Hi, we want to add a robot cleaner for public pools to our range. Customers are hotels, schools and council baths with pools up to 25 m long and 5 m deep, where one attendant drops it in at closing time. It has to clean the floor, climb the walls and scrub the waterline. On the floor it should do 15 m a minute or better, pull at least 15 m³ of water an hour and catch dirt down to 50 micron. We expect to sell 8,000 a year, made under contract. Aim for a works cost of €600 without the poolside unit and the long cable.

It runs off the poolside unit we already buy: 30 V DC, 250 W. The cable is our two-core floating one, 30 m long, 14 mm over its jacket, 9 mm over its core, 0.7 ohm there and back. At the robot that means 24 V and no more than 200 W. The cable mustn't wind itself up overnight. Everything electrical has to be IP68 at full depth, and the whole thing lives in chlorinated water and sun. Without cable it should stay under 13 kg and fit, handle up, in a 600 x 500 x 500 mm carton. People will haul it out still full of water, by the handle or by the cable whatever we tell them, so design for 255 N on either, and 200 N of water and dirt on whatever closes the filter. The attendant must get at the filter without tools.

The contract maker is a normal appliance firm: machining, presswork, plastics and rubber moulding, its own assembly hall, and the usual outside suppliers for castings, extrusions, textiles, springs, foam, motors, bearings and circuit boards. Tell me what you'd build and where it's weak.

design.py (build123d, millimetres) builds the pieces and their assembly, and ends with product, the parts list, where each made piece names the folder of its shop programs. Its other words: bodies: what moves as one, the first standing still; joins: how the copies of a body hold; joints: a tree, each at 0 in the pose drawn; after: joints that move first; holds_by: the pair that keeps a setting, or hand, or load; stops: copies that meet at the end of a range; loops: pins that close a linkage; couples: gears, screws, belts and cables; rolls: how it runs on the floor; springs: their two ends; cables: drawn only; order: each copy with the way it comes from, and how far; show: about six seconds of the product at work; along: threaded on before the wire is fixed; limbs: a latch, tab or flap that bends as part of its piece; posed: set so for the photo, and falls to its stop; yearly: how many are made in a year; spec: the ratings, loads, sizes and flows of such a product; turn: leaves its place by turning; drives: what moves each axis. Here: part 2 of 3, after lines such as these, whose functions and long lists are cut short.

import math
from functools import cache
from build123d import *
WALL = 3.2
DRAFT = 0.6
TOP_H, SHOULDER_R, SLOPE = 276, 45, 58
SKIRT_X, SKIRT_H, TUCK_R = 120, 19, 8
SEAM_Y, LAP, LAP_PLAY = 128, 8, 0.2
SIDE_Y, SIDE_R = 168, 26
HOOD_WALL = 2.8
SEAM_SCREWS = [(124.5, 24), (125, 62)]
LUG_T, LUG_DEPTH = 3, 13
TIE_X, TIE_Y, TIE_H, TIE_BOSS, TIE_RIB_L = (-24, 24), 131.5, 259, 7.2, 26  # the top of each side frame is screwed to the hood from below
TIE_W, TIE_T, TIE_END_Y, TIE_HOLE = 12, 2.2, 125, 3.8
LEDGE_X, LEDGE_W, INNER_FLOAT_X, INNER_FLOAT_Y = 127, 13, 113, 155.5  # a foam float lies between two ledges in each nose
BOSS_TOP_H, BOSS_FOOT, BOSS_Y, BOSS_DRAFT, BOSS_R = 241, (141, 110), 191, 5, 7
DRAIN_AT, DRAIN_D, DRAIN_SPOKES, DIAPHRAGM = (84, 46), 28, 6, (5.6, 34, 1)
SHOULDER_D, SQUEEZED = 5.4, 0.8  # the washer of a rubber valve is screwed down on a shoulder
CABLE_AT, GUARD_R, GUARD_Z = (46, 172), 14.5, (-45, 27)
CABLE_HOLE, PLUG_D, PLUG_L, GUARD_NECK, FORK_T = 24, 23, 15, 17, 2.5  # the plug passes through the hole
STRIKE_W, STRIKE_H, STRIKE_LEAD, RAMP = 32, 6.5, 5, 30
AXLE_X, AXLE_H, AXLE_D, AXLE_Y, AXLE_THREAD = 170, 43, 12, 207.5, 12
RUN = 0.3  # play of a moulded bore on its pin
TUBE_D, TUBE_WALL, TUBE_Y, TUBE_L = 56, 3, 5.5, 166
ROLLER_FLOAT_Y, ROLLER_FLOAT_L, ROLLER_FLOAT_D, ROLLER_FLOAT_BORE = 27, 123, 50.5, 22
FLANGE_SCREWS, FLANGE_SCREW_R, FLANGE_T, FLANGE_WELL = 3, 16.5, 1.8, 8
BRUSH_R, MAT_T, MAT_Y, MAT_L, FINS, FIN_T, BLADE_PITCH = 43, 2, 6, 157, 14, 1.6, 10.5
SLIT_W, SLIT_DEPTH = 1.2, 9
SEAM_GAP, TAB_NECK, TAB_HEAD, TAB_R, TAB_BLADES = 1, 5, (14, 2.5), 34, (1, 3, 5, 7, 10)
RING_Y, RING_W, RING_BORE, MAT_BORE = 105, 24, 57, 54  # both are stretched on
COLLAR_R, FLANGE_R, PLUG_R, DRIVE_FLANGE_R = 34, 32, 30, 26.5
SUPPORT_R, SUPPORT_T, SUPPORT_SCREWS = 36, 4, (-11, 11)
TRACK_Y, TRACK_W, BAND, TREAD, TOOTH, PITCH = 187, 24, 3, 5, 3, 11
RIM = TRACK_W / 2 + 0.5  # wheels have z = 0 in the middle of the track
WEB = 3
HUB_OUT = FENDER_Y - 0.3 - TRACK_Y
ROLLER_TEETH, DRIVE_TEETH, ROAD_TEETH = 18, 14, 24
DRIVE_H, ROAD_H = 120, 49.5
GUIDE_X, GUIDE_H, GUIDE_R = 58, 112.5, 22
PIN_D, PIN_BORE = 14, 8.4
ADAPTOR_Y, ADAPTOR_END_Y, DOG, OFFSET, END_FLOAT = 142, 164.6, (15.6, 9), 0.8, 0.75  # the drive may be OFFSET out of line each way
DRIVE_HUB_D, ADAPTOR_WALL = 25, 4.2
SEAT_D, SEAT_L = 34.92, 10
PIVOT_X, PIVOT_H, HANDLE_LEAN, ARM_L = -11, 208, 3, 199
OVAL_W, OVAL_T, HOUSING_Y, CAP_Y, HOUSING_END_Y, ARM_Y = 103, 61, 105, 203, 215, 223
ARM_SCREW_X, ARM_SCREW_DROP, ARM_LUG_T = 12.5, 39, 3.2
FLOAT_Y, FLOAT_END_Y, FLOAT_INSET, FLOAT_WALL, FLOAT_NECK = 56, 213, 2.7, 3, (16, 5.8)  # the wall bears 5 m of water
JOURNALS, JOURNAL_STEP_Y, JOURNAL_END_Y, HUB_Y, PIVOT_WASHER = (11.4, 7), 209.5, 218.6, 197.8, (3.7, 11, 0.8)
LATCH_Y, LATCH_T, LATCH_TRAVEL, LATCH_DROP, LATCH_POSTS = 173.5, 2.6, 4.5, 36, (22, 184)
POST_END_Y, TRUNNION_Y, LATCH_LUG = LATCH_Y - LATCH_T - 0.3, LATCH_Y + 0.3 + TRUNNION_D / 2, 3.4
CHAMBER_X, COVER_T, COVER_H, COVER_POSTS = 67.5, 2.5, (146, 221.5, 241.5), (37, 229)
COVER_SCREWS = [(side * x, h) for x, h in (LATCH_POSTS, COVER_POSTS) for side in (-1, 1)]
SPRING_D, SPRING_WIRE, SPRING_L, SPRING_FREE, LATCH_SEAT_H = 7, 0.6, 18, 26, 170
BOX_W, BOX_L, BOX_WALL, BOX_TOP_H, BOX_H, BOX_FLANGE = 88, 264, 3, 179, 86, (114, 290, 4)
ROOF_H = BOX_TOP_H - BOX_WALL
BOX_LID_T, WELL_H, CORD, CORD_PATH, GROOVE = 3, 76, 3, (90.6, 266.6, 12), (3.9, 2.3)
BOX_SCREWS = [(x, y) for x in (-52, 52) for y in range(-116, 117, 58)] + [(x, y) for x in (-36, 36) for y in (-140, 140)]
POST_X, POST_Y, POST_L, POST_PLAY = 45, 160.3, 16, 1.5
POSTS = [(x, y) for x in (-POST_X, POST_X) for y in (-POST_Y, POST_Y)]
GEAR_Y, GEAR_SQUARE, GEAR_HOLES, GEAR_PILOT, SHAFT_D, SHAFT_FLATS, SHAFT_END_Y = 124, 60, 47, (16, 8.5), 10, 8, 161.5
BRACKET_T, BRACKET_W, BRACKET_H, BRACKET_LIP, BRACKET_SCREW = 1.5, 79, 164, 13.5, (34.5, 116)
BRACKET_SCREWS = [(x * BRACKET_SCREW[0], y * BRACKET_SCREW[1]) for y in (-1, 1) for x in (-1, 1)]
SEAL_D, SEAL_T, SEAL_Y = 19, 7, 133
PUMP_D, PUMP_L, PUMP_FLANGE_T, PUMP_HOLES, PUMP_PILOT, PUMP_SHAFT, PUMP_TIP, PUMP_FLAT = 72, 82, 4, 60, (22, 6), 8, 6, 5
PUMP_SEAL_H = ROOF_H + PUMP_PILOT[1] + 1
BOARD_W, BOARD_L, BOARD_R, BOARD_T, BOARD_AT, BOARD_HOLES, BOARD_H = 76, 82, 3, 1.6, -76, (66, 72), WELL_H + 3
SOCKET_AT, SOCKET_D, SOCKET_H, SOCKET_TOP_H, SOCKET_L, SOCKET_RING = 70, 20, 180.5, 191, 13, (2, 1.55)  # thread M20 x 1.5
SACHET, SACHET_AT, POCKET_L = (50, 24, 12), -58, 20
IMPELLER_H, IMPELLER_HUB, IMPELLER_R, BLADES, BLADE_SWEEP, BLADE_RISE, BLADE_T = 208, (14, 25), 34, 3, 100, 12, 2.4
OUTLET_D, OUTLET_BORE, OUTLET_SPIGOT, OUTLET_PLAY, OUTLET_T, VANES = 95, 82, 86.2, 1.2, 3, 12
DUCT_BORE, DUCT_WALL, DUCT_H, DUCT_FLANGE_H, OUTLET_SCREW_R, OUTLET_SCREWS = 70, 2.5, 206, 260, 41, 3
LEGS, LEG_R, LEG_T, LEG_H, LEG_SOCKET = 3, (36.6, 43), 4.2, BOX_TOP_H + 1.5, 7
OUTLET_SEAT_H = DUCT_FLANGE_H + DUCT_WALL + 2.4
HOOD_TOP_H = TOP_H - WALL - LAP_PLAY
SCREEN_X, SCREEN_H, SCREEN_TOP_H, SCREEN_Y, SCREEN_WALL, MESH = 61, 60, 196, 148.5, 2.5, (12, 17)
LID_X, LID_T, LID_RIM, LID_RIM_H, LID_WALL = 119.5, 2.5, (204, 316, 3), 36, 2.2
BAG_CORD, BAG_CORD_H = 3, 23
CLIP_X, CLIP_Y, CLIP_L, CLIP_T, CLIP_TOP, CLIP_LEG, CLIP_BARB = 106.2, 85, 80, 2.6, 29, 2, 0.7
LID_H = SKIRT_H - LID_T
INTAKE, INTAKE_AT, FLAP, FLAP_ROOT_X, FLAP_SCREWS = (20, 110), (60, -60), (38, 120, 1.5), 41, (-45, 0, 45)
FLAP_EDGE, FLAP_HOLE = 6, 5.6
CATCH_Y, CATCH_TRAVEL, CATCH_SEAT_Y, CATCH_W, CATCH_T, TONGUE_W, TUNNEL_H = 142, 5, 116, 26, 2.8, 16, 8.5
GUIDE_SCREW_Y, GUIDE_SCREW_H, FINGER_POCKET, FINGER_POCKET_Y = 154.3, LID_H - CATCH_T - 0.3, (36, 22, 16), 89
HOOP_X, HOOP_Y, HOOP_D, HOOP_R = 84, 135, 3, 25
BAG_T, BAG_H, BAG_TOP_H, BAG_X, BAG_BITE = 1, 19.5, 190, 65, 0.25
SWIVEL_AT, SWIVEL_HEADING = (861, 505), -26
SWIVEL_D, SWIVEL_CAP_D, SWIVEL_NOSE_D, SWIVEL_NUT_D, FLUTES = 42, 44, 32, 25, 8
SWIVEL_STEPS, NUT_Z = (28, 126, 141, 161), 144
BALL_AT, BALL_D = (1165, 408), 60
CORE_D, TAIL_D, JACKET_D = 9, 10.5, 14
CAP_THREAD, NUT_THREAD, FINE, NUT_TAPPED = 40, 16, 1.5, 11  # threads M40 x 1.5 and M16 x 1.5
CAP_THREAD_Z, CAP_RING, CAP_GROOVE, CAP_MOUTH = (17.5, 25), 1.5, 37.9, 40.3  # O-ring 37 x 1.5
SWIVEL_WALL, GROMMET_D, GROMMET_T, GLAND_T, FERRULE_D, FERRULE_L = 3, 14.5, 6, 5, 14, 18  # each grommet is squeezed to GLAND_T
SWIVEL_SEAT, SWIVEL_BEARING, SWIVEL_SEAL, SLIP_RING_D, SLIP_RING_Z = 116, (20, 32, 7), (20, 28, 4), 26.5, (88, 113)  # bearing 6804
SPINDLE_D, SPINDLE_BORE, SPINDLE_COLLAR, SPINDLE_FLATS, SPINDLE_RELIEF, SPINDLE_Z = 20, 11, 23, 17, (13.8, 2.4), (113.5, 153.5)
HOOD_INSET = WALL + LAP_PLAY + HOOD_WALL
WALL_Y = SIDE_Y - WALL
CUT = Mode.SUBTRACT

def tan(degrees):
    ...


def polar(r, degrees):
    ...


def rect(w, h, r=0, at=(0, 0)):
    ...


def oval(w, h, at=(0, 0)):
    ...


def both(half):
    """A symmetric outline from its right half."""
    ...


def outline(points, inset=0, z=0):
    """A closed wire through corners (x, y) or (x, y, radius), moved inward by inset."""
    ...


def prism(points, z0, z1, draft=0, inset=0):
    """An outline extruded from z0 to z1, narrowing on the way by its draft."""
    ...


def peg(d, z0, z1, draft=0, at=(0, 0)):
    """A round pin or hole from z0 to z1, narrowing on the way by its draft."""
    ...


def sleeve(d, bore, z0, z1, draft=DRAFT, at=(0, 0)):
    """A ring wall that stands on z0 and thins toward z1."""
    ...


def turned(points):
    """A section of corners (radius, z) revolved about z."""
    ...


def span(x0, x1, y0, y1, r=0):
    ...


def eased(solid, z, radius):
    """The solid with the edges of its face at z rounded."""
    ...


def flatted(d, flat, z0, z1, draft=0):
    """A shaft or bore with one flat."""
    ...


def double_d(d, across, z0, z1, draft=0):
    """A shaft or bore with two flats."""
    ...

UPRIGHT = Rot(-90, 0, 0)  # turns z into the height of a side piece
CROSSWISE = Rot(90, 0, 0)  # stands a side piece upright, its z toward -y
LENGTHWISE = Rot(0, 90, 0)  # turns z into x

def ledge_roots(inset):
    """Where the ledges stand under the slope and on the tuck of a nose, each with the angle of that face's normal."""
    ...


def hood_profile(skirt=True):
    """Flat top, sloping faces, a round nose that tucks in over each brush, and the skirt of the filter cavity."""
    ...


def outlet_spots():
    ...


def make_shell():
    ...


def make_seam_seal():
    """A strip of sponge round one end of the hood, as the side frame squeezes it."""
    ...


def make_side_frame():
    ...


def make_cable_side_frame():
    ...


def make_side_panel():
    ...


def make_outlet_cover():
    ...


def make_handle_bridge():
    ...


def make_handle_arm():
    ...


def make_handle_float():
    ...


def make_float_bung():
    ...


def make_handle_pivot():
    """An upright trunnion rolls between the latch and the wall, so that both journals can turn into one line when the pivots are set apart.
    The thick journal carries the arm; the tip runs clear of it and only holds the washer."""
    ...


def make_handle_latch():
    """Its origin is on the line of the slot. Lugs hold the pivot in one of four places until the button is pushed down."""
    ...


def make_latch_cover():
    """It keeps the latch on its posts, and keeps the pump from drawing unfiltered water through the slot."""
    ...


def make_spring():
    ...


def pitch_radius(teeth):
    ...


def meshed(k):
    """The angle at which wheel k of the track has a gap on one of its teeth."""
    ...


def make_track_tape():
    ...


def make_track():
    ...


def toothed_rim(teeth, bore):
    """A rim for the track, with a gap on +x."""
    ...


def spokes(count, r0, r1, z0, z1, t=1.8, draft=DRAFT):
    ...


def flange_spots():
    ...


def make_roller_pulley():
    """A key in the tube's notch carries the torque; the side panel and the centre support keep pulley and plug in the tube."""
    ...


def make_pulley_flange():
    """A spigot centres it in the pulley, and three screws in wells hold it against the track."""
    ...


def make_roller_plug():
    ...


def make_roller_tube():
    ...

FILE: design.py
def make_roller_float():
    with BuildPart() as body:
        add(sleeve(ROLLER_FLOAT_D, ROLLER_FLOAT_BORE, 0, ROLLER_FLOAT_L, 0))
    return body.part


def make_brush():
    """An open mat that is wrapped round its tube. The tabs of one edge are buttoned through the first fin of the other."""
    base, gap = TUBE_D / 2 + MAT_T, (RING_Y - MAT_Y + 0.5, RING_Y - MAT_Y + RING_W - 0.5)  # the ends of the fins bite into the ring
    step, tip, lengths = 360 / FINS, BRUSH_R - 0.2, ((0, gap[0]), (gap[1], MAT_L))
    blade = [polar(base - 1, 0), polar(tip - 3, 0), polar(tip - 4.5, 0.4 * step), polar(base + 1.5, 0.72 * step), polar(base + 1.5, step), polar(base - 1, step)]
    rows = [[z0 + (k + 0.5) * (z1 - z0) / count for k in range(count)] for z0, z1 in lengths for count in [round((z1 - z0) / BLADE_PITCH)]]
    tabs = [sum(rows, [])[k] for k in TAB_BLADES]
    edge, (head_w, head_t) = FIN_T / 2 + SEAM_GAP, TAB_HEAD
    with BuildPart() as brush:
        add(peg(2 * base, 0, MAT_L).rotate(Axis.Z, -step / 2))
        with PolarLocations(0, FINS):
            add([CROSSWISE * prism(span(base - 1, tip, *ends), -FIN_T / 2, FIN_T / 2) + [prism(blade, z - FIN_T / 2, z + FIN_T / 2) for z in row] for ends, row in zip(lengths, rows)])
        # the fins are slit after every second blade
        with PolarLocations(0, FINS - 1, step, 360 - step):
            add([CROSSWISE * prism(span(tip - SLIT_DEPTH, BRUSH_R + 1, (a + b - SLIT_W) / 2, (a + b + SLIT_W) / 2), -FIN_T, FIN_T) for row in rows for a, b in zip(row[1::2], row[2::2])],
                mode=CUT)
        # seam and tabs
        openings = [span(-edge, -FIN_T / 2, -1, MAT_L + 1)] + [hole for z in tabs for hole in (
            rect(2 * edge, TAB_NECK + 2 * SEAM_GAP, 0, (0, z)), rect(head_t + 2 * SEAM_GAP, head_w + 2 * SEAM_GAP, 0, (edge + head_t / 2, z)))]
        add([Plane.YZ * prism(hole, TUBE_D / 3, BRUSH_R) for hole in openings], mode=CUT)
        add([Plane.YZ * (prism(rect(2 * (edge + head_t), TAB_NECK, 0, (0, z)), TUBE_D / 3, TAB_R) + prism(rect(head_t, head_w, 0, (edge + head_t / 2, z)), TUBE_D / 3, TAB_R))
             for z in tabs])
        add(peg(MAT_BORE, 0, MAT_L).rotate(Axis.Z, 180), mode=CUT)
    return brush.part


def make_climbing_ring():
    with BuildPart() as ring:
        add(sleeve(2 * BRUSH_R, RING_BORE, 0, RING_W, 0))
    return ring.part


def make_axle():
    with BuildPart() as axle:
        Cylinder(AXLE_D / 2, 2 * AXLE_Y)
        chamfer(axle.edges().filter_by(GeomType.CIRCLE), 1)
        for end in (1, -1):
            bore = turned([(0, AXLE_Y), (2.5, AXLE_Y), (2.5, AXLE_Y - AXLE_THREAD), (2.1, AXLE_Y - AXLE_THREAD), (2.1, AXLE_Y - AXLE_THREAD - 3),
                           (0, AXLE_Y - AXLE_THREAD - 3 - 2.1 / tan(59))])
            add(Rot(90 - 90 * end, 0, 0) * bore, mode=CUT)
    return axle.part


def make_centre_support():
    """Its origin is on the axle, with the shell toward -x."""
    foot = SKIRT_X - WALL - LAP_PLAY - AXLE_X
    with BuildPart() as support:
        add([peg(2 * SUPPORT_R, 0, SUPPORT_T / 2, 3), prism(span(foot, -20, -15, 15, 1), 0, SUPPORT_T / 2), peg(18, 0, TUBE_Y - 3.3, 3)])
        add(sleeve(2 * SUPPORT_R - 8, 20, SUPPORT_T / 2, SUPPORT_T / 2 - 0.7, 20), mode=CUT)
        mirror(about=Plane.XY)
        for h in SUPPORT_SCREWS:
            add(Pos(0, h) * LENGTHWISE * peg(7.4, foot, foot + 12))
            add(Pos(0, h) * LENGTHWISE * peg(2.8, foot, foot + 10.5), mode=CUT)
        add(peg(AXLE_D + RUN, -TUBE_Y, TUBE_Y), mode=CUT)
    return support.part


def idler_hub():
    """Hub of a wheel that runs on a pin of the side frame."""
    back = SIDE_Y + 0.3 - TRACK_Y
    return (peg(PIN_D + 5.4, -RIM, HUB_OUT, DRAFT) + peg(PIN_D + 5.4, -RIM, back, DRAFT)), peg(PIN_D + RUN, back, HUB_OUT, DRAFT)


def make_guide_wheel():
    hub, bore = idler_hub()
    with BuildPart() as wheel:
        add([sleeve(2 * GUIDE_R, 2 * GUIDE_R - 5.4, -RIM, RIM), sleeve(32.5, 28.5, -RIM, RIM - 2), peg(2 * GUIDE_R - 1, -RIM, WEB - RIM), hub])
        add(bore, mode=CUT)
    return wheel.part


def make_road_wheel():
    hub, bore = idler_hub()
    inside = pitch_radius(ROAD_TEETH) - BAND / 2 - TOOTH - 2.5
    with BuildPart() as wheel:
        add([toothed_rim(ROAD_TEETH, 2 * inside), peg(2 * inside + 1, -RIM, WEB - RIM), sleeve(36, 32, -RIM, RIM - 2), hub])
        add(spokes(8, 17, inside + 1, -RIM, RIM - 4))
        add(bore, mode=CUT)
    return wheel.part


def hexagon(across):
    return [polar(across / math.sqrt(3), 60 * k) for k in range(6)]


def drive_pulley_moulding():
    """Its hub runs in the bush of the side frame, and has a slot in which the adaptor's dog can shift."""
    back, end, slot = -RIM - WEB, ADAPTOR_END_Y + END_FLOAT - TRACK_Y, rect(DOG[0] + 2 * OFFSET + 0.5, DOG[1] + 0.15, 0.8)
    with BuildPart() as pulley:
        add([toothed_rim(DRIVE_TEETH, SEAT_D - 1), peg(2 * DRIVE_FLANGE_R, -RIM, back, 2), sleeve(DRIVE_HUB_D, DRIVE_HUB_D - 4.4, back, end)])
        add([prism(slot, back, z, DRAFT, -2.5) for z in (end, 0)])
        add(spokes(7, 7, 18.5, -RIM, -1) + spokes(7, 15.5, 18.5, -RIM, RIM - SEAT_L, 1.6))
        add([prism(slot, end, 0, DRAFT, -0.1), prism(slot, end, end + 0.7, 45, -0.7)], mode=CUT)
    return pulley.part


def make_drive_pulley():  # its seat is bored for a plastic-race bearing of size 6003
    with BuildPart() as pulley:
        add(drive_pulley_moulding())
        add([peg(SEAT_D, RIM - SEAT_L, RIM), peg(SEAT_D + 1, RIM, RIM - 0.6, 45)], mode=CUT)
    return pulley.part


def make_drive_adaptor():
    """The floating member of an Oldham coupling: it shifts along the shaft's flats one way, and in the pulley's slot the other."""
    shoulder, start, floor = ADAPTOR_END_Y - TRACK_Y, ADAPTOR_Y - TRACK_Y, SHAFT_END_Y + END_FLOAT - TRACK_Y
    slot, dog = rect(SHAFT_FLATS + 0.06, SHAFT_D + 2 * OFFSET, 2.5), rect(*DOG, 1)
    with BuildPart() as adaptor:
        add([prism(slot, shoulder, start, DRAFT, -ADAPTOR_WALL), prism(dog, shoulder, -3, DRAFT, -0.05), prism(dog, -3, -2, 40, 0.15)])
        add([prism(slot, floor, start, -DRAFT), prism(slot, start, start + 0.6, 45, -0.8), prism(dog, -2, shoulder + 1, DRAFT, 2.8)], mode=CUT)
    return adaptor.part


def make_drain_diaphragm():
    with BuildPart() as disc:
        add(sleeve(DIAPHRAGM[1], DIAPHRAGM[0], 0, DIAPHRAGM[2], 0))
    return disc.part


# ---------------------------------------------------------------- cable

FORK_Y = WALL_Y - COVER_T


def make_cable_guard():
    """Its origin is on the outer face of the side boss. It goes in from outside, behind the plug, and a fork holds it behind the latch's cover.
    An ear clamp squeezes its inner sleeve on the cable."""
    ribs = [p for z in (8, 14, 20) for r in [11 - z / 16] for p in ((r, z), (r - 1, z + 0.5), (r - 1, z + 2.5), (r - 0.2, z + 3))]
    r, neck, groove = CABLE_HOLE / 2, GUARD_NECK / 2, FORK_Y - BOSS_Y
    shoulder = groove - FORK_T
    with BuildPart() as guard:
        add(turned([(CORE_D / 2, GUARD_Z[0]), (7, GUARD_Z[0]), (7, shoulder - 5.5), (r - 0.2, shoulder - 3), (r - 0.2, shoulder), (neck, shoulder), (neck, groove + 0.2),
                    (r - 0.2, groove + 2), (r - 0.2, groove + 4), (neck, groove + 6), (neck, -WALL - 3), (r + 0.1, -WALL), (r + 0.1, 0), (GUARD_R, 0), (GUARD_R - 0.1, 3, 1),
                    (11, 4), *ribs, (9, GUARD_Z[1]), (JACKET_D / 2, GUARD_Z[1]), (JACKET_D / 2, 8), (CORE_D / 2, 8)]))
    return guard.part


def make_cable_fork():
    """It is pushed over the neck of the cable's guard by its tab, which a finger reaches when the bag is out."""
    half = CABLE_HOLE / 2 + 3
    with BuildPart() as fork:
        add([prism(span(-half - 1, 11, -half, half, 3), 0, -FORK_T), prism(span(-half - 1, 1.4 - half, -10, 10), -FORK_T, -FORK_T - 8, 1)])
        add([peg(GUARD_NECK + 0.1, 0, -FORK_T), prism([(0, -8), (7, -8), (12, -10.5), (12, 10.5), (7, 8), (0, 8)], 0, -FORK_T)], mode=CUT)
    return fork.part


def swivel_body_moulding():
    cap, body, nose, _ = SWIVEL_STEPS
    r, start, thread, shoulder = SWIVEL_D / 2, CAP_THREAD_Z[0], CAP_THREAD / 2, SWIVEL_SEAT + SWIVEL_BEARING[2]
    seat, seal, seal_end = SWIVEL_BEARING[1] / 2, SWIVEL_SEAL[1] / 2, shoulder + 0.5 + SWIVEL_SEAL[2]
    with BuildPart() as part:
        add(turned([(r - 3.7, start), (thread + 0.2, start), (thread + 0.3, cap), (r + 0.1, cap), (r - 0.8, body, 1.5), (SWIVEL_NOSE_D / 2, body),
                    (SWIVEL_NOSE_D / 2 - 0.2, nose, 1), (SPINDLE_D / 2 + 0.3, nose), (SPINDLE_D / 2 + 0.3, nose - SWIVEL_WALL), (seal - 1.3, nose - SWIVEL_WALL), (seal - 1.2, seal_end),
                    (seal - 0.3, seal_end), (seal - 0.25, shoulder), (seat - 0.3, shoulder), (seat - 0.2, SWIVEL_SEAT), (seat + 0.4, SWIVEL_SEAT - 1)]))
    return part.part


def make_swivel_body():
    """The thread for the cap, the groove for its O-ring and the seats of bearing and seal are turned on the moulding."""
    (start, end), cap, shoulder = CAP_THREAD_Z, SWIVEL_STEPS[0], SWIVEL_SEAT + SWIVEL_BEARING[2]
    thread, groove, outside = CAP_THREAD / 2, CAP_GROOVE / 2, SWIVEL_CAP_D
    with BuildPart() as part:
        add(swivel_body_moulding())
        add(turned([(thread - 1, start), (outside, start), (outside, cap), (groove, cap), (groove, end), (thread, end), (thread, start + 1)]), mode=CUT)
        add([peg(SWIVEL_BEARING[1], SWIVEL_SEAT - 1, shoulder), peg(SWIVEL_SEAL[1], shoulder, shoulder + 0.5 + SWIVEL_SEAL[2]),
             peg(SWIVEL_SEAL[1] + 0.8, shoulder, shoulder + 0.7, 30)], mode=CUT)
    return part.part


def swivel_cap_moulding():
    end, r, seat, band = SWIVEL_STEPS[0], SWIVEL_CAP_D / 2, SWIVEL_WALL + GLAND_T - 0.3, 14
    core = (CAP_THREAD - FINE) / 2
    with BuildPart() as cap:
        add(turned([(SPINDLE_BORE / 2, 0), (9, 0, 2), (r - 1.2, 10.5, 5), (r - 1.1, band), (r, band), (r + 0.2, end), (core, end), (core - 0.2, band), (core - 1.5, 11.8),
                    (10.2, 5.3), (9.9, seat), (GROMMET_D / 2 + 0.05, seat), (GROMMET_D / 2, SWIVEL_WALL), (SPINDLE_BORE / 2, SWIVEL_WALL)]))
        with PolarLocations(0, FLUTES):
            add(Solid.make_loft([outline(span(r - 2, r - 0.1, -1.6, 1.6), 0, band), outline(span(r - 4, r - 0.4, -1.4, 1.4), 0, 10),
                                 outline(span(9.5, 13, -1.2, 1.2), 0, 2)], True))
    return cap.part


def make_swivel_cap():
    """Screwed home on the body, it presses its grommet against the sleeve. Its thread and the seat of the O-ring are turned."""
    end = SWIVEL_STEPS[0]
    with BuildPart() as cap:
        add(swivel_cap_moulding())
        add([peg(CAP_THREAD, CAP_THREAD_Z[0] - 0.5, end), peg(CAP_MOUTH, CAP_THREAD_Z[1] - 0.5, end), peg(CAP_MOUTH + 0.8, end, end - 0.7, 30)], mode=CUT)
    return cap.part


def make_swivel_sleeve():
    """It carries the slip ring, and is clamped between the cap's grommet and the bearing. The ferrule of the robot's cable pulls on its floor."""
    start, bore, r = SWIVEL_WALL + GLAND_T, FERRULE_D / 2, SWIVEL_BEARING[1] / 2 - 0.1
    floor, seat, shoulder = start + SWIVEL_WALL, SLIP_RING_D / 2 - 0.03, SLIP_RING_Z[0]
    mouth = floor + FERRULE_L
    with BuildPart() as part:
        add(turned([(SPINDLE_BORE / 2, start), (bore + 2.6, start), (bore + 2.9, mouth), (r - 1.2, mouth + 5), (r, SWIVEL_SEAT), (r - 1.9, SWIVEL_SEAT),
                    (seat + 0.3, shoulder + 4), (seat, shoulder + 3), (seat, shoulder), (seat - 0.7, shoulder), (seat - 1.3, mouth + 6),
                    (bore + 1, mouth + 1.5), (bore + 0.5, mouth), (bore + 0.3, floor + 4), (bore, floor + 3), (bore, floor), (SPINDLE_BORE / 2, floor)]))
    return part.part


def make_swivel_spindle():
    """The ferrule of the far cable pulls on the floor of its bore. A spanner holds its flats while the nut is tightened."""
    (start, end), r, bore, collar, nose = SPINDLE_Z, SPINDLE_D / 2, FERRULE_D / 2, SPINDLE_COLLAR / 2, SWIVEL_STEPS[2]
    thread, relief, run_out = NUT_THREAD / 2, SPINDLE_RELIEF[0] / 2, NUT_Z + SPINDLE_RELIEF[1]
    with BuildPart() as spindle:
        add(turned([(bore + 0.5, start), (collar, start), (collar, SWIVEL_SEAT), (r, SWIVEL_SEAT), (r, NUT_Z - 1), (r - 0.6, NUT_Z), (relief, NUT_Z), (relief, run_out),
                    (thread, run_out), (thread, end - 1), (thread - 1, end), (SPINDLE_BORE / 2, end), (SPINDLE_BORE / 2, nose), (bore, nose), (bore, start + 0.5)]))
        add([prism(span(side * SPINDLE_FLATS / 2, side * SPINDLE_D, -SPINDLE_D, SPINDLE_D), nose, NUT_Z) for side in (1, -1)], mode=CUT)
    return spindle.part


def make_swivel_nut():
    """A gland nut: screwed home, it presses its grommet against the end of the spindle. It takes none of the cable's pull."""
    end, r, tapped_to = SWIVEL_STEPS[3], SWIVEL_NUT_D / 2, NUT_Z + NUT_TAPPED
    with BuildPart() as nut:
        add(turned([(NUT_THREAD / 2, NUT_Z), (r, NUT_Z), (r, end - 1), (r - 1, end), (SPINDLE_BORE / 2, end), (SPINDLE_BORE / 2, SPINDLE_Z[1] + GLAND_T),
                    (GROMMET_D / 2, SPINDLE_Z[1] + GLAND_T), (GROMMET_D / 2, tapped_to), (NUT_THREAD / 2, tapped_to)]))
    return nut.part


# ---------------------------------------------------------------- motor unit

def square(pitch):
    return [(x * pitch / 2, y * pitch / 2) for x in (-1, 1) for y in (-1, 1)]


def board_spots():
    return [(x * BOARD_HOLES[0] / 2, y * BOARD_HOLES[1] / 2) for x in (-1, 1) for y in (-1, 1)]


def duct_leg():
    return span(*LEG_R, -LEG_T / 2, LEG_T / 2)


def post_slot(x, y, w):
    """A slot for a post screw, open toward the wall."""
    return prism(oval(w, w + 10, (x, y + math.copysign(5 - POST_PLAY, y))), BOX_H - SCREEN_WALL, BOX_H + BOX_FLANGE[2])


def make_motor_box():
    flange_top, body = BOX_H + BOX_FLANGE[2], rect(BOX_W, BOX_L, 10)
    swell = (BOX_TOP_H - flange_top) * tan(DRAFT)
    with BuildPart() as box:
        add([eased(prism(body, flange_top, BOX_TOP_H, DRAFT, -swell), BOX_TOP_H, 4), prism(rect(*BOX_FLANGE[:2], 9), BOX_H, flange_top, 1)])
        # the two left tabs place the unit; the right ones are forked and stop short of the wall
        add([prism(span(x - 9, x + 9, math.copysign(BOX_FLANGE[1] / 2 - 6, y), WALL_Y - POST_PLAY if y > 0 else 0.5 - WALL_Y, 2), BOX_H, flange_top, 1) for x, y in POSTS])
        # screw bosses of the flange, tied to the wall by ribs
        for x, y in BOX_SCREWS:
            add(peg(7.4, flange_top, flange_top + 9, 1, (x, y)))
            if abs(x) > BOX_W / 2:
                root, tip = math.copysign(BOX_W / 2 - 1, x), math.copysign(BOX_W / 2 + 1, x)
                add(Solid.make_loft([outline(span(root, x - math.copysign(2.5, x), y - 1.3, y + 1.3), 0, flange_top),
                                     outline(span(root, tip, y - 0.6, y + 0.6), 0, BOX_TOP_H - 14)], True))
        # gussets to the four tabs
        for x, y in POSTS:
            x, root = math.copysign(BOX_W / 2 - 1.5, x), math.copysign(BOX_L / 2 - 8, y)
            foot, head = span(x - 1.2, x + 1.2, root, y - math.copysign(4.2 + POST_PLAY + 0.5, y)), span(x - 0.9, x + 0.9, root, math.copysign(BOX_L / 2 - 2, y))
            add(Solid.make_loft([outline(foot, 0, flange_top), outline(head, 0, flange_top + 22)], True))
        add(eased(prism(body, BOX_H, ROOF_H, DRAFT, BOX_WALL - swell), ROOF_H, 1.5), mode=CUT)
        add(prism(rect(*CORD_PATH), BOX_H, BOX_H + GROOVE[1], 0, -GROOVE[0] / 2) - prism(rect(*CORD_PATH), BOX_H, BOX_H + GROOVE[1], 0, GROOVE[0] / 2), mode=CUT)
        add([peg(2.95, BOX_H, flange_top + 7.5, DRAFT, at) for at in BOX_SCREWS], mode=CUT)
        add([post_slot(x, y, 4.8) if y > 0 else peg(4.8, BOX_H, flange_top, at=(x, y)) for x, y in POSTS], mode=CUT)
        # each end wall: one pin forms the seat of the shaft seal and the register for the gearbox's pilot
        mouth, register = SEAL_Y + SEAL_T + 0.6, GEAR_PILOT[0] / 2 + 0.05
        for end in (CROSSWISE, Rot(0, 0, 180) * CROSSWISE):
            add(end * peg(SEAL_D + 6.4, BOX_L / 2 - 1, mouth, 1, (0, DRIVE_H)))
            add(end * Pos(0, DRIVE_H) * turned([(0, GEAR_Y), (register, GEAR_Y), (register, SEAL_Y), (SEAL_D / 2, SEAL_Y),
                                                (SEAL_D / 2, mouth - 0.5), (SEAL_D / 2 + 0.5, mouth), (0, mouth)]), mode=CUT)
        # roof: the register for the pump's pilot, with the seat of its seal behind a lead-in
        top, shoulder, register = PUMP_SEAL_H + SEAL_T, PUMP_SEAL_H - 0.8, PUMP_PILOT[0] / 2 + 0.05
        add(turned([(0, BOX_TOP_H), (14.2, BOX_TOP_H), (14.1, shoulder + 1), (12.6, shoulder + 3), (12.4, top + 2.5, 1), (0, top + 2.5)]))
        add(turned([(0, ROOF_H), (register + 0.6, ROOF_H), (register, ROOF_H + 0.6), (register, shoulder), (SEAL_D / 2 + 0.5, shoulder), (SEAL_D / 2, shoulder + 1.2),
                    (SEAL_D / 2, top), (4.6, top), (4.6, top + 3), (0, top + 3)]), mode=CUT)
        # blind bosses for the pump and for the brackets of the gearmotors
        add([eased(peg(8.8, BOX_TOP_H, ROOF_H + 12.5, 1, at), ROOF_H + 12.5, 2) for at in square(PUMP_HOLES)] + [peg(8.8, ROOF_H, BRACKET_H, DRAFT, at) for at in BRACKET_SCREWS])
        add([prism(span(x + math.copysign(3, x), math.copysign(BOX_W / 2 - 2, x), y - 1, y + 1), ROOF_H, BRACKET_H + 1, DRAFT) for x, y in BRACKET_SCREWS])
        add([peg(3.4, ROOF_H, ROOF_H + 10, DRAFT, at) for at in square(PUMP_HOLES)] + [peg(3.4, BRACKET_H, ROOF_H + 0.5, DRAFT, at) for at in BRACKET_SCREWS], mode=CUT)
        # sockets that centre the legs of the impeller's tube, and the pad of the cable socket
        fit, lip = (DUCT_FLANGE_H - BOX_TOP_H - LEG_SOCKET) * tan(DRAFT) - 0.1, BOX_TOP_H + LEG_SOCKET
        with PolarLocations(0, LEGS, 90):
            add(prism(duct_leg(), BOX_TOP_H, lip, 1, fit - 2.1))
            add([prism(duct_leg(), lip, BOX_TOP_H, DRAFT, fit), prism(duct_leg(), lip, lip - 1.5, 35, fit - 1.05)], mode=CUT)
        add(peg(SOCKET_D + 11, BOX_TOP_H, SOCKET_H, 5, (0, SOCKET_AT)))
        add([peg(SOCKET_D + 0.4, ROOF_H, SOCKET_H, at=(0, SOCKET_AT)), peg(SOCKET_D + 5.2, SOCKET_H - SOCKET_RING[1], SOCKET_H, at=(0, SOCKET_AT))], mode=CUT)
        # a pocket that grips the desiccant; the motor under it keeps it in
        pocket = rect(*SACHET[:2], 3, (0, SACHET_AT))
        add(prism(pocket, ROOF_H, ROOF_H - POCKET_L, DRAFT, -1.8) - prism(pocket, ROOF_H, ROOF_H - POCKET_L, -DRAFT, 0.3))
    return box.part


def make_motor_box_lid():
    """A shallow tray. It carries the board, whose plugs lie open when the lid is lifted on the slack of the leads; water that gets in reaches the board's leak pads first."""
    under, floor, tray = BOX_H - BOX_LID_T, WELL_H - BOX_LID_T, rect(BOX_W, BOX_L, 10)
    posts = [(x, y + BOARD_AT) for x, y in board_spots()]
    with BuildPart() as lid:
        add([prism(rect(*BOX_FLANGE[:2], 9), BOX_H, under, 1), eased(prism(tray, under, floor, 1, 1.3), floor, 3)])
        # a lip that centres it in the box, and ribs against the water's pressure
        add(prism(tray, BOX_H, BOX_H + 2.5, 8, BOX_WALL - 0.7))
        add(eased(prism(tray, BOX_H + 2.5, WELL_H, 1, BOX_WALL + 1.2), WELL_H, 1), mode=CUT)
        add([prism(rect(BOX_W - 14, 2, 0, (0, y)), floor, floor - 3, 1) for y in range(-87, 117, 29)])
        add([peg(6.2, WELL_H, BOARD_H, DRAFT, at) for at in posts] + [peg(6.2, floor, BOARD_H - 10.3, DRAFT, at) for at in posts])
        add([peg(2.4, BOARD_H, BOARD_H - 8.5, DRAFT, at) for at in posts] + [peg(3.9, under, BOX_H, at=at) for at in BOX_SCREWS], mode=CUT)
    return lid.part


def bracket_outline(top):
    """The plate of a gearmotor's bracket, up to a height above the shaft."""
    half = GEAR_SQUARE / 2
    return both([(half, -half, 5), (half, half - 4, 5), (BRACKET_W / 2, half + 4, 3), (BRACKET_W / 2, *top)])


def make_motor_bracket():
    """Its origin is on the face of the gearbox. It hangs the gearmotor under the roof and takes its torque; the pilot centres the shaft."""
    top, t = BRACKET_H - DRIVE_H, BRACKET_T
    with BuildPart() as bracket:
        add(prism(bracket_outline([top - 2 * t]), 0, t))
        add(Pos(0, top - 2 * t, -t) * LENGTHWISE * sleeve(4 * t, 2 * t, -BRACKET_W / 2, BRACKET_W / 2, 0) & prism(span(-BRACKET_W, BRACKET_W, top - 2 * t, top), -t, t))
        add(UPRIGHT * prism(both([(BRACKET_W / 2, t), (BRACKET_W / 2, BRACKET_LIP, 2)]), top - t, top))
        add([peg(GEAR_PILOT[0] + 0.3, 0, t)] + [peg(4.3, 0, t, at=at) for at in square(GEAR_HOLES)], mode=CUT)
        add([UPRIGHT * peg(4.8, top - t, top, at=(x, GEAR_Y - BRACKET_SCREW[1])) for x in (-BRACKET_SCREW[0], BRACKET_SCREW[0])], mode=CUT)
    return bracket.part


def make_gearmotor():
    d, length = GEAR_PILOT
    with BuildPart() as case:
        add([prism(rect(GEAR_SQUARE, GEAR_SQUARE, 5), 0, -9), peg(GEAR_SQUARE - 1, -9, -27), peg(56, -27, -79), peg(52, -79, -86, 8)])
        add([peg(d, 0, length - 0.5), peg(d, length - 0.5, length, 45)])
        add([peg(4, 0, -8, at=at) for at in square(GEAR_HOLES)] + [peg(SHAFT_D + 0.06, length, -22)], mode=CUT)
    return case.part


def make_gearmotor_shaft():
    flats, end = SEAL_Y + SEAL_T + 0.5 - GEAR_Y, SHAFT_END_Y - GEAR_Y
    with BuildPart() as shaft:
        add([peg(SHAFT_D, -21.9, flats), double_d(SHAFT_D, SHAFT_FLATS, flats, end), peg(SHAFT_D, flats, flats + 1, 45)])
        chamfer(shaft.edges().group_by(Axis.Z)[-1], 0.5)
    return shaft.part


def make_pump_motor():
    """Its front bearing sits in the pilot, right under the seal."""
    r, nose = PUMP_PILOT[0] / 2, PUMP_PILOT[1]
    with BuildPart() as case:
        add(turned([(4.03, nose), (r - 0.5, nose), (r, nose - 0.5), (r, 0), (PUMP_D / 2 - 0.5, 0), (PUMP_D / 2 - 0.5, 6 - PUMP_L, 3), (13, 4 - PUMP_L), (12, -PUMP_L), (0, -PUMP_L),
                    (0, 8 - PUMP_L), (4.03, 8 - PUMP_L)]))
        add(prism(rect(PUMP_D, PUMP_D, 6), 0, -PUMP_FLANGE_T) - peg(PUMP_PILOT[0], 0, -PUMP_FLANGE_T))
        add([peg(4.6, 0, -PUMP_FLANGE_T, at=at) for at in square(PUMP_HOLES)], mode=CUT)
        add(sleeve(48.1, PUMP_SHAFT, -14, 13.9 - PUMP_L, 0), mode=CUT)
    return case.part


ROTOR_END = IMPELLER_H + IMPELLER_HUB[1] - 3 - ROOF_H

def make_pump_rotor():
    """A cone leads the seal's lips from the thin end on to the shaft. The impeller is drawn against the end."""
    step = IMPELLER_H - 0.5 - ROOF_H
    with BuildPart() as rotor:
        add(turned([(0, 8.1 - PUMP_L), (PUMP_SHAFT / 2, 8.1 - PUMP_L), (PUMP_SHAFT / 2, step - 3), (PUMP_TIP / 2, step), (0, step)]))
        add([peg(47.5, -14.1, 14 - PUMP_L), flatted(PUMP_TIP, PUMP_FLAT, step, ROTOR_END)])
        add(peg(3, ROTOR_END, ROTOR_END - 9), mode=CUT)
    return rotor.part


def blade(below, above, r0, r1, over=0):
    """A left-handed helicoid, which gives about 18 m3 an hour at 2800 rpm and 0.21 N m, between two radii, so far below and above its middle surface."""
    turns = [-over + k * (BLADE_SWEEP + 2 * over) / 6 for k in range(7)]
    return Solid.make_loft([Rot(0, 0, -a) * CROSSWISE * outline(span(r0, r1, 4 + BLADE_RISE * a / BLADE_SWEEP - below, 4 + BLADE_RISE * a / BLADE_SWEEP + above)) for a in turns])


def make_impeller():
    d, height = IMPELLER_HUB
    with BuildPart() as impeller:
        add(eased(peg(d, 0, height, DRAFT), height, 2))
        with PolarLocations(0, BLADES):
            add(blade(BLADE_T / 2, BLADE_T / 2, d / 2 - 1, IMPELLER_R))
        add([flatted(PUMP_TIP + 0.1, PUMP_FLAT + 0.1, height - 3, 0, -DRAFT), peg(3.4, 0, height), peg(PUMP_TIP + 0.9, 0, 0.4, 45)], mode=CUT)
    return impeller.part


def make_impeller_tube():
    r, top, ceiling = DUCT_BORE / 2, DUCT_FLANGE_H + DUCT_WALL, HOOD_TOP_H - HOOD_WALL - (SEAM_Y + LAP) * tan(DRAFT)
    with BuildPart() as tube:
        add(turned([(r + 1.5, DUCT_H), (r + DUCT_WALL, DUCT_H), (r + DUCT_WALL + 0.6, DUCT_FLANGE_H), (OUTLET_D / 2 + 2, DUCT_FLANGE_H), (OUTLET_D / 2 + 1.8, ceiling),
                    (OUTLET_D / 2 - 0.3, ceiling), (OUTLET_D / 2 - 0.5, top), (r + 0.6, top, 2), (r, DUCT_H + 4)]))
        # screw bosses, legs that centre it on the motor box, and two bleed notches
        add([peg(6.8, DUCT_FLANGE_H, top - 10, DRAFT, at) for at in outlet_spots()])
        with PolarLocations(0, LEGS, 90):
            add(prism(duct_leg(), DUCT_FLANGE_H, LEG_H, DRAFT))
        add([peg(2.4, top, top - 8.5, DRAFT, at) for at in outlet_spots()], mode=CUT)
        add(prism(rect(6, 2 * OUTLET_D), ceiling, ceiling - 3), mode=CUT)
    return tube.part


def make_inner_float():
    """Slid in between the ledges of a nose, and shut in by the side frames. With the floats in the rollers and the handle they leave the robot 2.5 N heavy in water,
    and lie so low that the jet keeps both brushes on a wall."""
    inset = HOOD_INSET + 1.5
    (upper, a), (lower, b) = [(Vector(*root) - Vector(*polar(1.5, angle)), angle) for root, angle in ledge_roots(HOOD_INSET)]
    back = [(INNER_FLOAT_X, p.Y - (p.X - INNER_FLOAT_X) * tan(angle)) for p, angle in ((upper, a), (lower, b))]
    with BuildPart() as body:
        add(prism(hood_profile(False), -INNER_FLOAT_Y, INNER_FLOAT_Y, inset=inset))
        add(prism([back[0], back[1], tuple(lower + Vector(*polar(60, b)))[:2], tuple(upper + Vector(*polar(100, a)))[:2]], -INNER_FLOAT_Y, INNER_FLOAT_Y), mode=Mode.INTERSECT)
    return body.part


def make_control_board():
    with BuildPart() as board:
        with BuildSketch():
            RectangleRounded(BOARD_W, BOARD_L, BOARD_R)
            with Locations(*board_spots()):
                Circle(1.6, mode=CUT)
        extrude(amount=BOARD_T)
    return board.part


def make_desiccant():
    with BuildPart() as sachet:
        Box(*SACHET)
        fillet(sachet.edges(), 3)
    return sachet.part


def make_cable_socket():
    top, r = SOCKET_TOP_H - SOCKET_H, SOCKET_D / 2
    with BuildPart() as socket:
        add(turned([(0, -SOCKET_L), (8, -SOCKET_L), (8, 2 - SOCKET_L), (r, 2 - SOCKET_L), (r, 0), (14.5, 0), (14.5, 3), (11, 3), (11, top), (9, top), (9, 0.5), (0, 0.5)]))
    return socket.part


def make_socket_nut():
    with BuildPart() as nut:
        add(prism(hexagon(24), 0, -5))
        add(peg(SOCKET_D, 0, -5), mode=CUT)
    return nut.part


def make_cable_plug():
    with BuildPart() as plug:
        add(turned([(0, -9), (9, -9), (9, 0), (PLUG_D / 2, 0), (PLUG_D / 2, PLUG_L - 4, 1), (7.5, PLUG_L - 3), (7, PLUG_L), (0, PLUG_L)]))
        with PolarLocations(PLUG_D / 2 + 0.6, 12):
            add(peg(2.4, 0, PLUG_L), mode=CUT)
    return plug.part


# ---------------------------------------------------------------- filter

def screen_section():
    return both([(0, SCREEN_H, 160), (SCREEN_X - 0.5, SCREEN_H + 9, 12), (SCREEN_X + 1.5, SCREEN_TOP_H + 10)])


def make_filter_screen():
    section, inner = screen_section(), SCREEN_Y - SCREEN_WALL
    columns = [MESH[1] * (k - 7.5) for k in range(16)]
    with BuildPart() as screen:
        add(CROSSWISE * prism(section, -200, 200) & (prism(rect(200, 2 * SCREEN_Y), BOX_H, SCREEN_TOP_H, 1) + prism(rect(200, 2 * SCREEN_Y), BOX_H, SCREEN_H - 1, 1)))
        add(CROSSWISE * prism(section, -200, 200, inset=SCREEN_WALL) & (prism(rect(200, 400), BOX_H, TOP_H) + prism(rect(200, 2 * inner), BOX_H, SCREEN_H - 1, 1)), mode=CUT)
        for side in (1, -1):
            add(prism(span(-POST_X - 7, POST_X + 7, side * (inner + 1), side * (WALL_Y - POST_PLAY), 1), BOX_H, BOX_H - SCREEN_WALL))
        add([post_slot(*at, 5) for at in POSTS], mode=CUT)
        add([prism(rect(MESH[0] - 3, MESH[1] - 3, 0, (MESH[0] * (k - 3.5), y)), SCREEN_H - 1, SCREEN_H + 14, -1) for k in range(8) for y in columns], mode=CUT)
        rows = range(BOX_H + 14, SCREEN_TOP_H - 8, MESH[1])
        add([Pos(0, y, h) * LENGTHWISE * prism(rect(MESH[1] - 3.5, MESH[1] - 3.5), -2 * SCREEN_X, 2 * SCREEN_X) for h in rows for y in columns], mode=CUT)
    return screen.part


def make_bottom_lid():
    length, rim = POST_Y + 7.2, rect(*LID_RIM)
    with BuildPart() as lid:
        add(prism(rect(2 * LID_X, 2 * length, 4), SKIRT_H, LID_H))
        add(prism(rim, SKIRT_H, LID_RIM_H, 1) - prism(rim, SKIRT_H, LID_RIM_H, -1, LID_WALL))
        # for each clip of the bag, a wall that backs it and two slots for its legs
        for x, y in [(x, y) for x in (-1, 1) for y in (-CLIP_Y, CLIP_Y)]:
            add(prism(span(x * (CLIP_X + CLIP_T + 0.1), x * (CLIP_X + CLIP_T + 2.2), y - CLIP_L / 2 + 4, y + CLIP_L / 2 - 4), SKIRT_H, SKIRT_H + 10, DRAFT))
            add([prism(span(x * (CLIP_X - 0.15), x * (CLIP_X + CLIP_T + 0.15), y + s * (CLIP_L / 2 - CLIP_LEG - CLIP_BARB - 0.1), y + s * (CLIP_L / 2 + 0.1)), LID_H, SKIRT_H)
                 for s in (1, -1)], mode=CUT)
        add([prism(rect(2, LID_RIM[1] - 2, 0, (x, 0)), SKIRT_H, SKIRT_H + 6, 1) for x in (-24, 24)] + [prism(rect(LID_RIM[0] - 2, 2), SKIRT_H, SKIRT_H + 6, 1)])
        with PolarLocations(0, 2):
            # intake chimney, with a ledge and screw bosses for its flap
            add(prism(rect(*INTAKE, 1, INTAKE_AT), SKIRT_H, LID_RIM_H, 1, -2.4))
            add(prism(rect(1.8, INTAKE[1], 0, (FLAP_ROOT_X, INTAKE_AT[1])), SKIRT_H, LID_RIM_H, DRAFT))
            add([peg(7.2, SKIRT_H, LID_RIM_H, DRAFT, (FLAP_ROOT_X, INTAKE_AT[1] + y)) for y in FLAP_SCREWS])
            add([peg(SHOULDER_D, LID_RIM_H, LID_RIM_H + SQUEEZED * FLAP[2], at=(FLAP_ROOT_X, INTAKE_AT[1] + y)) for y in FLAP_SCREWS])
            add([peg(2.95, LID_RIM_H + SQUEEZED * FLAP[2], SKIRT_H + 1, DRAFT, (FLAP_ROOT_X, INTAKE_AT[1] + y)) for y in FLAP_SCREWS], mode=CUT)
            add(prism(rect(*INTAKE, 1, INTAKE_AT), LID_H, LID_RIM_H, 1), mode=CUT)
            # tunnel for the catch and its spring, and a notch for the strike
            tunnel = span(-4.3, 4.3, CATCH_SEAT_Y, CATCH_Y + 7)
            add(prism(tunnel, SKIRT_H, LID_H + TUNNEL_H + 2.3, 1, -2.3))
            add([prism(tunnel, LID_H, LID_H + TUNNEL_H, 1), prism(oval(7.4, 6.9 + CATCH_TRAVEL, (0, CATCH_Y - CATCH_TRAVEL / 2)), LID_H, LID_H + 11)], mode=CUT)
            add(prism(span(-STRIKE_W / 2 - 0.4, STRIKE_W / 2 + 0.4, WALL_Y - 0.3, length + 1), LID_H, SKIRT_H), mode=CUT)
            # boss for the screw that guides the tongue near its tip, and a pocket for the fingers while the thumb draws the catch
            add([peg(7.2, SKIRT_H, SKIRT_H + 6.5, DRAFT, (0, GUIDE_SCREW_Y)), peg(SHOULDER_D, LID_H, GUIDE_SCREW_H, at=(0, GUIDE_SCREW_Y))])
            add(peg(2.95, GUIDE_SCREW_H, SKIRT_H + 4.3, DRAFT, (0, GUIDE_SCREW_Y)), mode=CUT)
            pocket, depth = rect(*FINGER_POCKET[:2], 6, (0, FINGER_POCKET_Y)), LID_H + FINGER_POCKET[2]
            add(eased(prism(pocket, LID_H, depth + LID_WALL, 1, -LID_WALL), depth + LID_WALL, 3 + LID_WALL))
            add(eased(prism(pocket, LID_H, depth, 1), depth, 3), mode=CUT)
            # sockets of a bag support; the bag over it keeps it down
            add([sleeve(7.2, HOOP_D - 0.04, SKIRT_H, LID_RIM_H, 0, (HOOP_X, y)) & peg(7.2, SKIRT_H, LID_RIM_H, 1, (HOOP_X, y)) for y in (-HOOP_Y, HOOP_Y)])
    return lid.part


def make_lid_catch():
    """Its origin is under its post, on the face of the lid. The tip of its tongue is a ramp, so the lid is simply pushed shut."""
    seat, tip, rise = CATCH_SEAT_Y + SPRING_L - CATCH_Y, SIDE_Y - 0.4 - CATCH_Y, CATCH_T - 0.4
    with BuildPart() as catch:
        add(prism(both([(CATCH_W / 2, -34, 3), (CATCH_W / 2, 10, 3), (TONGUE_W / 2, 10, 1), (TONGUE_W / 2, tip, 2)]), -0.1, -0.1 - CATCH_T))
        # grip ribs, and a ridge for the thumb
        add([prism(rect(20, 2, 0, (0, y)), -CATCH_T, -CATCH_T - 1, 15) for y in range(-28, -2, 5)] + [prism(rect(22, 3, 1, (0, 3)), -CATCH_T, -CATCH_T - 4.5, 5)])
        add([peg(7, -0.1, 11, DRAFT), prism(span(-3.9, 3.9, seat, seat + 2.2), -0.1, 8, DRAFT), prism(span(-0.8, 0.8, seat + 1, -3), -0.1, 8, DRAFT)])
        add([peg(2.8, 11, 0.5), Plane.YZ * prism([(tip - rise * tan(RAMP), 0), (tip, -rise), (tip, 0)], -TONGUE_W, TONGUE_W)], mode=CUT)
        add(prism(oval(SHOULDER_D + 0.4, SHOULDER_D + CATCH_TRAVEL + 0.8, (0, GUIDE_SCREW_Y + CATCH_TRAVEL / 2 - CATCH_Y)), 0, -CATCH_T - 1), mode=CUT)
    return catch.part


def make_intake_flap():
    with BuildPart() as flap:
        with BuildSketch():
            with Locations((FLAP[0] / 2 - FLAP_EDGE, 0)):
                RectangleRounded(FLAP[0], FLAP[1], 3)
            with Locations(*[(0, y) for y in FLAP_SCREWS]):
                Circle(FLAP_HOLE / 2, mode=CUT)
        extrude(amount=FLAP[2])
    return flap.part


HOOP_H = BAG_TOP_H - BAG_T - HOOP_D / 2 - SKIRT_H


def make_bag_support():
    with BuildPart() as hoop:
        with BuildLine(Plane.YZ):
            FilletPolyline((-HOOP_Y, 0), (-HOOP_Y, HOOP_H), (HOOP_Y, HOOP_H), (HOOP_Y, 0), radius=HOOP_R)
        with BuildSketch():
            with Locations((0, -HOOP_Y)):
                Circle(HOOP_D / 2)
        sweep()
    return hoop.part


BAG_Y = LID_RIM[1] / 2 + BAG_T - BAG_BITE


def bag_section():
    """A saddle: two lobes, one on each side of the screen."""
    x = LID_RIM[0] / 2 + BAG_T - BAG_BITE
    return both([(x, 0), (x, BAG_TOP_H, 18), (BAG_X, BAG_TOP_H, 18), (BAG_X - 1, SCREEN_H + 6, 15), (0, SCREEN_H - 3, 160)])


def make_filter_bag():
    """One strip of 50 micron polyester felt runs over both lobes; two end panels and an elastic hem are sewn to it."""
    # seam allowances and the fold of the hem are left out
    with BuildPart() as bag:
        add(CROSSWISE * prism(bag_section(), -BAG_Y, BAG_Y))
        add([CROSSWISE * prism(bag_section(), -BAG_Y, BAG_Y, inset=BAG_T), prism(rect(400, 400), -1, BAG_H)], mode=CUT)
    return bag.part


def bag_end_outline():
    """The corners of the saddle's inner face, from the hem upward."""
    section = bag_section()
    corners = []
    for a, (x, h, r), b in zip(section, section[1:-1], section[2:]):
        u, v = Vector(x - a[0], h - a[1]).normalized(), Vector(b[0] - x, b[1] - h).normalized()
        p = Vector(x, h) + Vector(0, 0, 1).cross(u + v) * (BAG_T / (1 + u.dot(v)))
        corners.append((p.X, p.Y, r - math.copysign(BAG_T, u.cross(v).Z)))
    return [(corners[0][0], BAG_H), *corners, (corners[-1][0], BAG_H)]


def make_bag_end():
    with BuildPart() as end:
        add(prism(bag_end_outline(), 0, BAG_T))
    return end.part


def make_bag_clip():
    """Its origin is on the lid, z outward. Its ledge pins the felt to the rim above the elastic; the barbs are pinched from below to let it go."""
    half, ledge, leg = CLIP_L / 2, BAG_CORD_H + BAG_CORD / 2 + 0.3 - SKIRT_H, CLIP_L / 2 - CLIP_LEG
    barb = -LID_T - 0.15
    with BuildPart() as clip:
        add(prism(both([(leg - 1.5, 0), (leg - 1.5, 13, 0.7), (leg, 13, 0.7), (leg, barb - 3.5), (half - 0.6, barb - 3.5), (half + CLIP_BARB, barb - 0.6), (half + CLIP_BARB, barb),
                        (half, barb), (half, 17, 3), (14, 17, 3), (12, CLIP_TOP, 4)]), 0, CLIP_T))
        add(prism(span(2 - leg, leg - 2, ledge, ledge + 2.4), 0, LID_RIM[0] / 2 + BAG_T / 2 - CLIP_X, 1))
        add(prism(span(-9, 9, CLIP_TOP - 4, CLIP_TOP - 1.6, 1), CLIP_T, CLIP_T + 1.6, 5))
    return clip.part


# ---------------------------------------------------------------- standard parts

def pan_screw(d, length, head, height, pointed):
    tip = [(0.1 * d, -length), (d / 2, 0.8 * d - length)] if pointed else [(0.38 * d, -length), (d / 2, 0.12 * d - length)]
    with BuildPart() as screw:
        add(turned([(0, -length), *tip, (d / 2, 0), (head / 2, 0), (head / 2, 0.5 * height), (0.31 * head, height), (0, height)]))
        add([prism(rect(*size), height, 0.35 * height, 8) for size in ((d, d / 4), (d / 4, d))], mode=CUT)
    return screw.part


def ring(bore, d, width):
    with BuildPart() as part:
        add(sleeve(d, bore, 0, width, 0))
    return part.part


def lip_seal(bore, d, width):
    r = bore / 2 - 0.25  # lips and rim as they are before fitting
    with BuildPart() as seal:
        add(turned([(d / 2 + 0.12, 0), (d / 2 + 0.12, width), (d / 2 - 1.2, width), (d / 2 - 1.2, 0.4 * width), (r + 1.6, 0.4 * width), (r + 1.6, 0.9 * width),
                    (r + 0.6, 0.9 * width), (r, 0.75 * width), (r + 0.5, 0.4 * width), (r, 0.1 * width), (r + 0.3, 0)]))
    return seal.part


def o_ring(path, cord):
    with BuildPart() as part:
        with BuildSketch(Plane(path @ 0, z_dir=path % 0)):
            Circle(cord / 2)
        sweep(path=path)
    return part.part


def make_cable_float():
    with BuildPart() as ball:
        Sphere(BALL_D / 2)
        Cylinder(JACKET_D / 2, BALL_D, mode=CUT)
    return ball.part


def make_slip_ring():
    start, end = SLIP_RING_Z
    with BuildPart() as case:
        add(peg(SLIP_RING_D, start, end))
        add(peg(FERRULE_D + 0.15, end, start + 6), mode=CUT)
    return case.part


def make_slip_ring_rotor():
    with BuildPart() as rotor:
        add(peg(FERRULE_D + 0.09, SLIP_RING_Z[0] + 6.1, SWIVEL_SEAT + 3))
    return rotor.part


if __name__ == "__main__":
    NEAR, FAR = CROSSWISE, Rot(0, 0, 180) * CROSSWISE
    SIDES, ENDS, OVER = (NEAR, FAR), (Rot(0, 0, 0), Rot(0, 0, 180)), Rot(180, 0, 0)
    # front left, rear left, front right, rear right
    ROLLERS = [side * Pos(x * AXLE_X, AXLE_H) * Rot(0, 0, meshed(3 - x)) for side, x in ((NEAR, -1), (NEAR, 1), (FAR, 1), (FAR, -1))]
    DRIVES = [side * Pos(0, DRIVE_H) * Rot(0, 0, meshed(0)) for side in SIDES]
    PIVOTS = [NEAR * Pos(PIVOT_X, PIVOT_H), FAR * Pos(-PIVOT_X, PIVOT_H)]
    ARMS = [PIVOTS[0] * Rot(0, 0, -HANDLE_LEAN), PIVOTS[1] * Rot(0, 0, HANDLE_LEAN)]
    SWIVEL = Pos(*SWIVEL_AT, SWIVEL_CAP_D / 2 + 0.2) * Rot(0, 0, SWIVEL_HEADING) * LENGTHWISE
    up = lambda z: Pos(0, 0, z)
    panel, track, pulley, flange = make_side_panel(), make_track(), make_roller_pulley(), make_pulley_flange()
    plug, tube, brush, foam = make_roller_plug(), make_roller_tube(), make_brush(), make_climbing_ring()
    axle, support, guide, road, drive, adaptor = make_axle(), make_centre_support(), make_guide_wheel(), make_road_wheel(), make_drive_pulley(), make_drive_adaptor()
    arm, buoy, bung, pivot, latch, spring = make_handle_arm(), make_handle_float(), make_float_bung(), make_handle_pivot(), make_handle_latch(), make_spring()
    cover, wave, tape, roller_float, bracket = make_latch_cover(), ring(5.3, 10, 0.5), make_track_tape(), make_roller_float(), make_motor_bracket()
    gearmotor, shaft, inner_float, diaphragm = make_gearmotor(), make_gearmotor_shaft(), make_inner_float(), make_drain_diaphragm()
    seam_seal = make_seam_seal()
    catch, flap, hoop, bag_end, clip = make_lid_catch(), make_intake_flap(), make_bag_support(), make_bag_end(), make_bag_clip()
    small, short, middle, long = pan_screw(2.9, 9.5, 5.5, 2.4, True), pan_screw(3.5, 9.5, 6.6, 2.9, True), pan_screw(3.5, 13, 6.6, 2.9, True), pan_screw(4.2, 19, 8, 3.5, True)
    stout, slender, wide_washer = pan_screw(4.2, 13, 8, 3.5, True), pan_screw(3.5, 19, 6.6, 2.9, True), ring(*PIVOT_WASHER)
    m3, m4, m5, washer = pan_screw(3, 10, 5.6, 2.4, False), pan_screw(4, 8, 8, 3.1, False), pan_screw(5, 12, 9.5, 3.7, False), ring(4.3, 9, 0.8)
    drive_seal, race_in, race_out = lip_seal(SHAFT_D, SEAL_D, SEAL_T), ring(17, 22.8, 10), ring(22.9, 35, 10)
    latch_seats = [side * Pos(*at, POST_END_Y - 2.4) * OVER for side in SIDES for at in COVER_SCREWS]
    keeper_seats = [end * Pos(0, CATCH_Y, LID_H + 11) for end in ENDS] + [end * Pos(0, GUIDE_SCREW_Y, GUIDE_SCREW_H) * OVER for end in ENDS]
    valve_seats = [side * Pos(*DRAIN_AT, SIDE_Y + SQUEEZED * DIAPHRAGM[2]) for side in SIDES] + [end * Pos(FLAP_ROOT_X, INTAKE_AT[1] + y, LID_RIM_H + SQUEEZED * FLAP[2])
        for end in ENDS
        for y in FLAP_SCREWS]
    grommet, ferrule = ring(TAIL_D - 0.7, GROMMET_D + 0.1, GROMMET_T), ring(TAIL_D - 1, FERRULE_D + 0.09, FERRULE_L)
    assembly = Compound(children=[
        NEAR * make_shell(),  # Shell-1
        NEAR * make_side_frame(),  # Side frame-1
        FAR * make_cable_side_frame(),  # Cable side frame-1
        *[side * Pos(s * x, h, SEAM_Y + LUG_T) * middle for side in SIDES for s in (1, -1) for x, h in SEAM_SCREWS],  # Frame screw
        *[end * Pos(x, -TIE_Y, TIE_H - TIE_T) * OVER * middle for end in ENDS for x in TIE_X],  # Frame screw
        *[side * panel for side in SIDES],  # Side panel
        *[side * Pos(x, AXLE_H, AXLE_Y + 2.5) * wave for side in SIDES for x in (-AXLE_X, AXLE_X)],  # Panel washer
        *[side * Pos(x, AXLE_H, AXLE_Y + 3) * m5 for side in SIDES for x in (-AXLE_X, AXLE_X)],  # Panel screw
        *[side * inner_float for side in SIDES],  # Inner float
        *[side * seam_seal for side in SIDES],  # Seam seal
        *[side * Pos(*DRAIN_AT, SIDE_Y) * diaphragm for side in SIDES],  # Drain diaphragm
        Location((0, 0, 0)) * make_outlet_cover(),  # Outlet cover-1
        Location((0, 0, 0)) * make_impeller_tube(),  # Impeller tube-1
        *[Pos(*at, OUTLET_SEAT_H) * small for at in outlet_spots()],  # Outlet screw
        ARMS[0] * Pos(0, ARM_L) * make_handle_bridge(),  # Handle bridge-1
        *[at * arm for at in ARMS],  # Handle arm
        *[at * Pos(x, ARM_L - ARM_SCREW_DROP, CAP_Y - ARM_LUG_T) * OVER * middle for at in ARMS for x in (-ARM_SCREW_X, ARM_SCREW_X)],  # Arm screw
        *[at * Pos(0, ARM_L) * buoy for at in ARMS],  # Handle float
        *[at * Pos(0, ARM_L, FLOAT_END_Y + FLOAT_NECK[1]) * bung for at in ARMS],  # Float bung
        *[at * pivot for at in PIVOTS],  # Handle pivot
        *[at * up(JOURNAL_END_Y) * wide_washer for at in PIVOTS],  # Pivot washer
        *[at * up(JOURNAL_END_Y + PIVOT_WASHER[2]) * slender for at in PIVOTS],  # Pivot screw
        *[side * Pos(0, PIVOT_H, LATCH_Y) * latch for side in SIDES],  # Handle latch
        *[side * Pos(0, LATCH_SEAT_H, LATCH_Y + 5) * UPRIGHT * spring for side in SIDES],  # Spring
        *[end * Pos(0, CATCH_SEAT_Y + 0.1, LID_H + 4.2) * UPRIGHT * spring for end in ENDS],  # Spring
        *[side * cover for side in SIDES],  # Latch cover
        *[at * middle for at in latch_seats],  # Cover screw
        *[at * washer for at in keeper_seats],  # Keeper washer
        *[at * up(0.8) * short for at in keeper_seats],  # Keeper screw
        *[end * Pos(-AXLE_X, 0, AXLE_H) * CROSSWISE * axle for end in ENDS],  # Axle
        *[end * Pos(-AXLE_X, 0, AXLE_H) * FAR * support for end in ENDS],  # Centre support
        *[end * Pos(HOOD_INSET + (SEAM_Y + LAP) * tan(DRAFT) - SKIRT_X, 0, AXLE_H + h) * LENGTHWISE * middle for end in ENDS for h in SUPPORT_SCREWS],  # Support screw
        *[at * up(TUBE_Y) * tube for at in ROLLERS],  # Roller tube
        *[at * up(TUBE_Y) * plug for at in ROLLERS],  # Roller plug
        *[at * up(TRACK_Y) * pulley for at in ROLLERS],  # Roller pulley
        *[at * up(TRACK_Y) * flange for at in ROLLERS],  # Pulley flange
        *[at * Pos(*spot, TRACK_Y + RIM - FLANGE_WELL + FLANGE_T) * small for at in ROLLERS for spot in flange_spots()],  # Flange screw
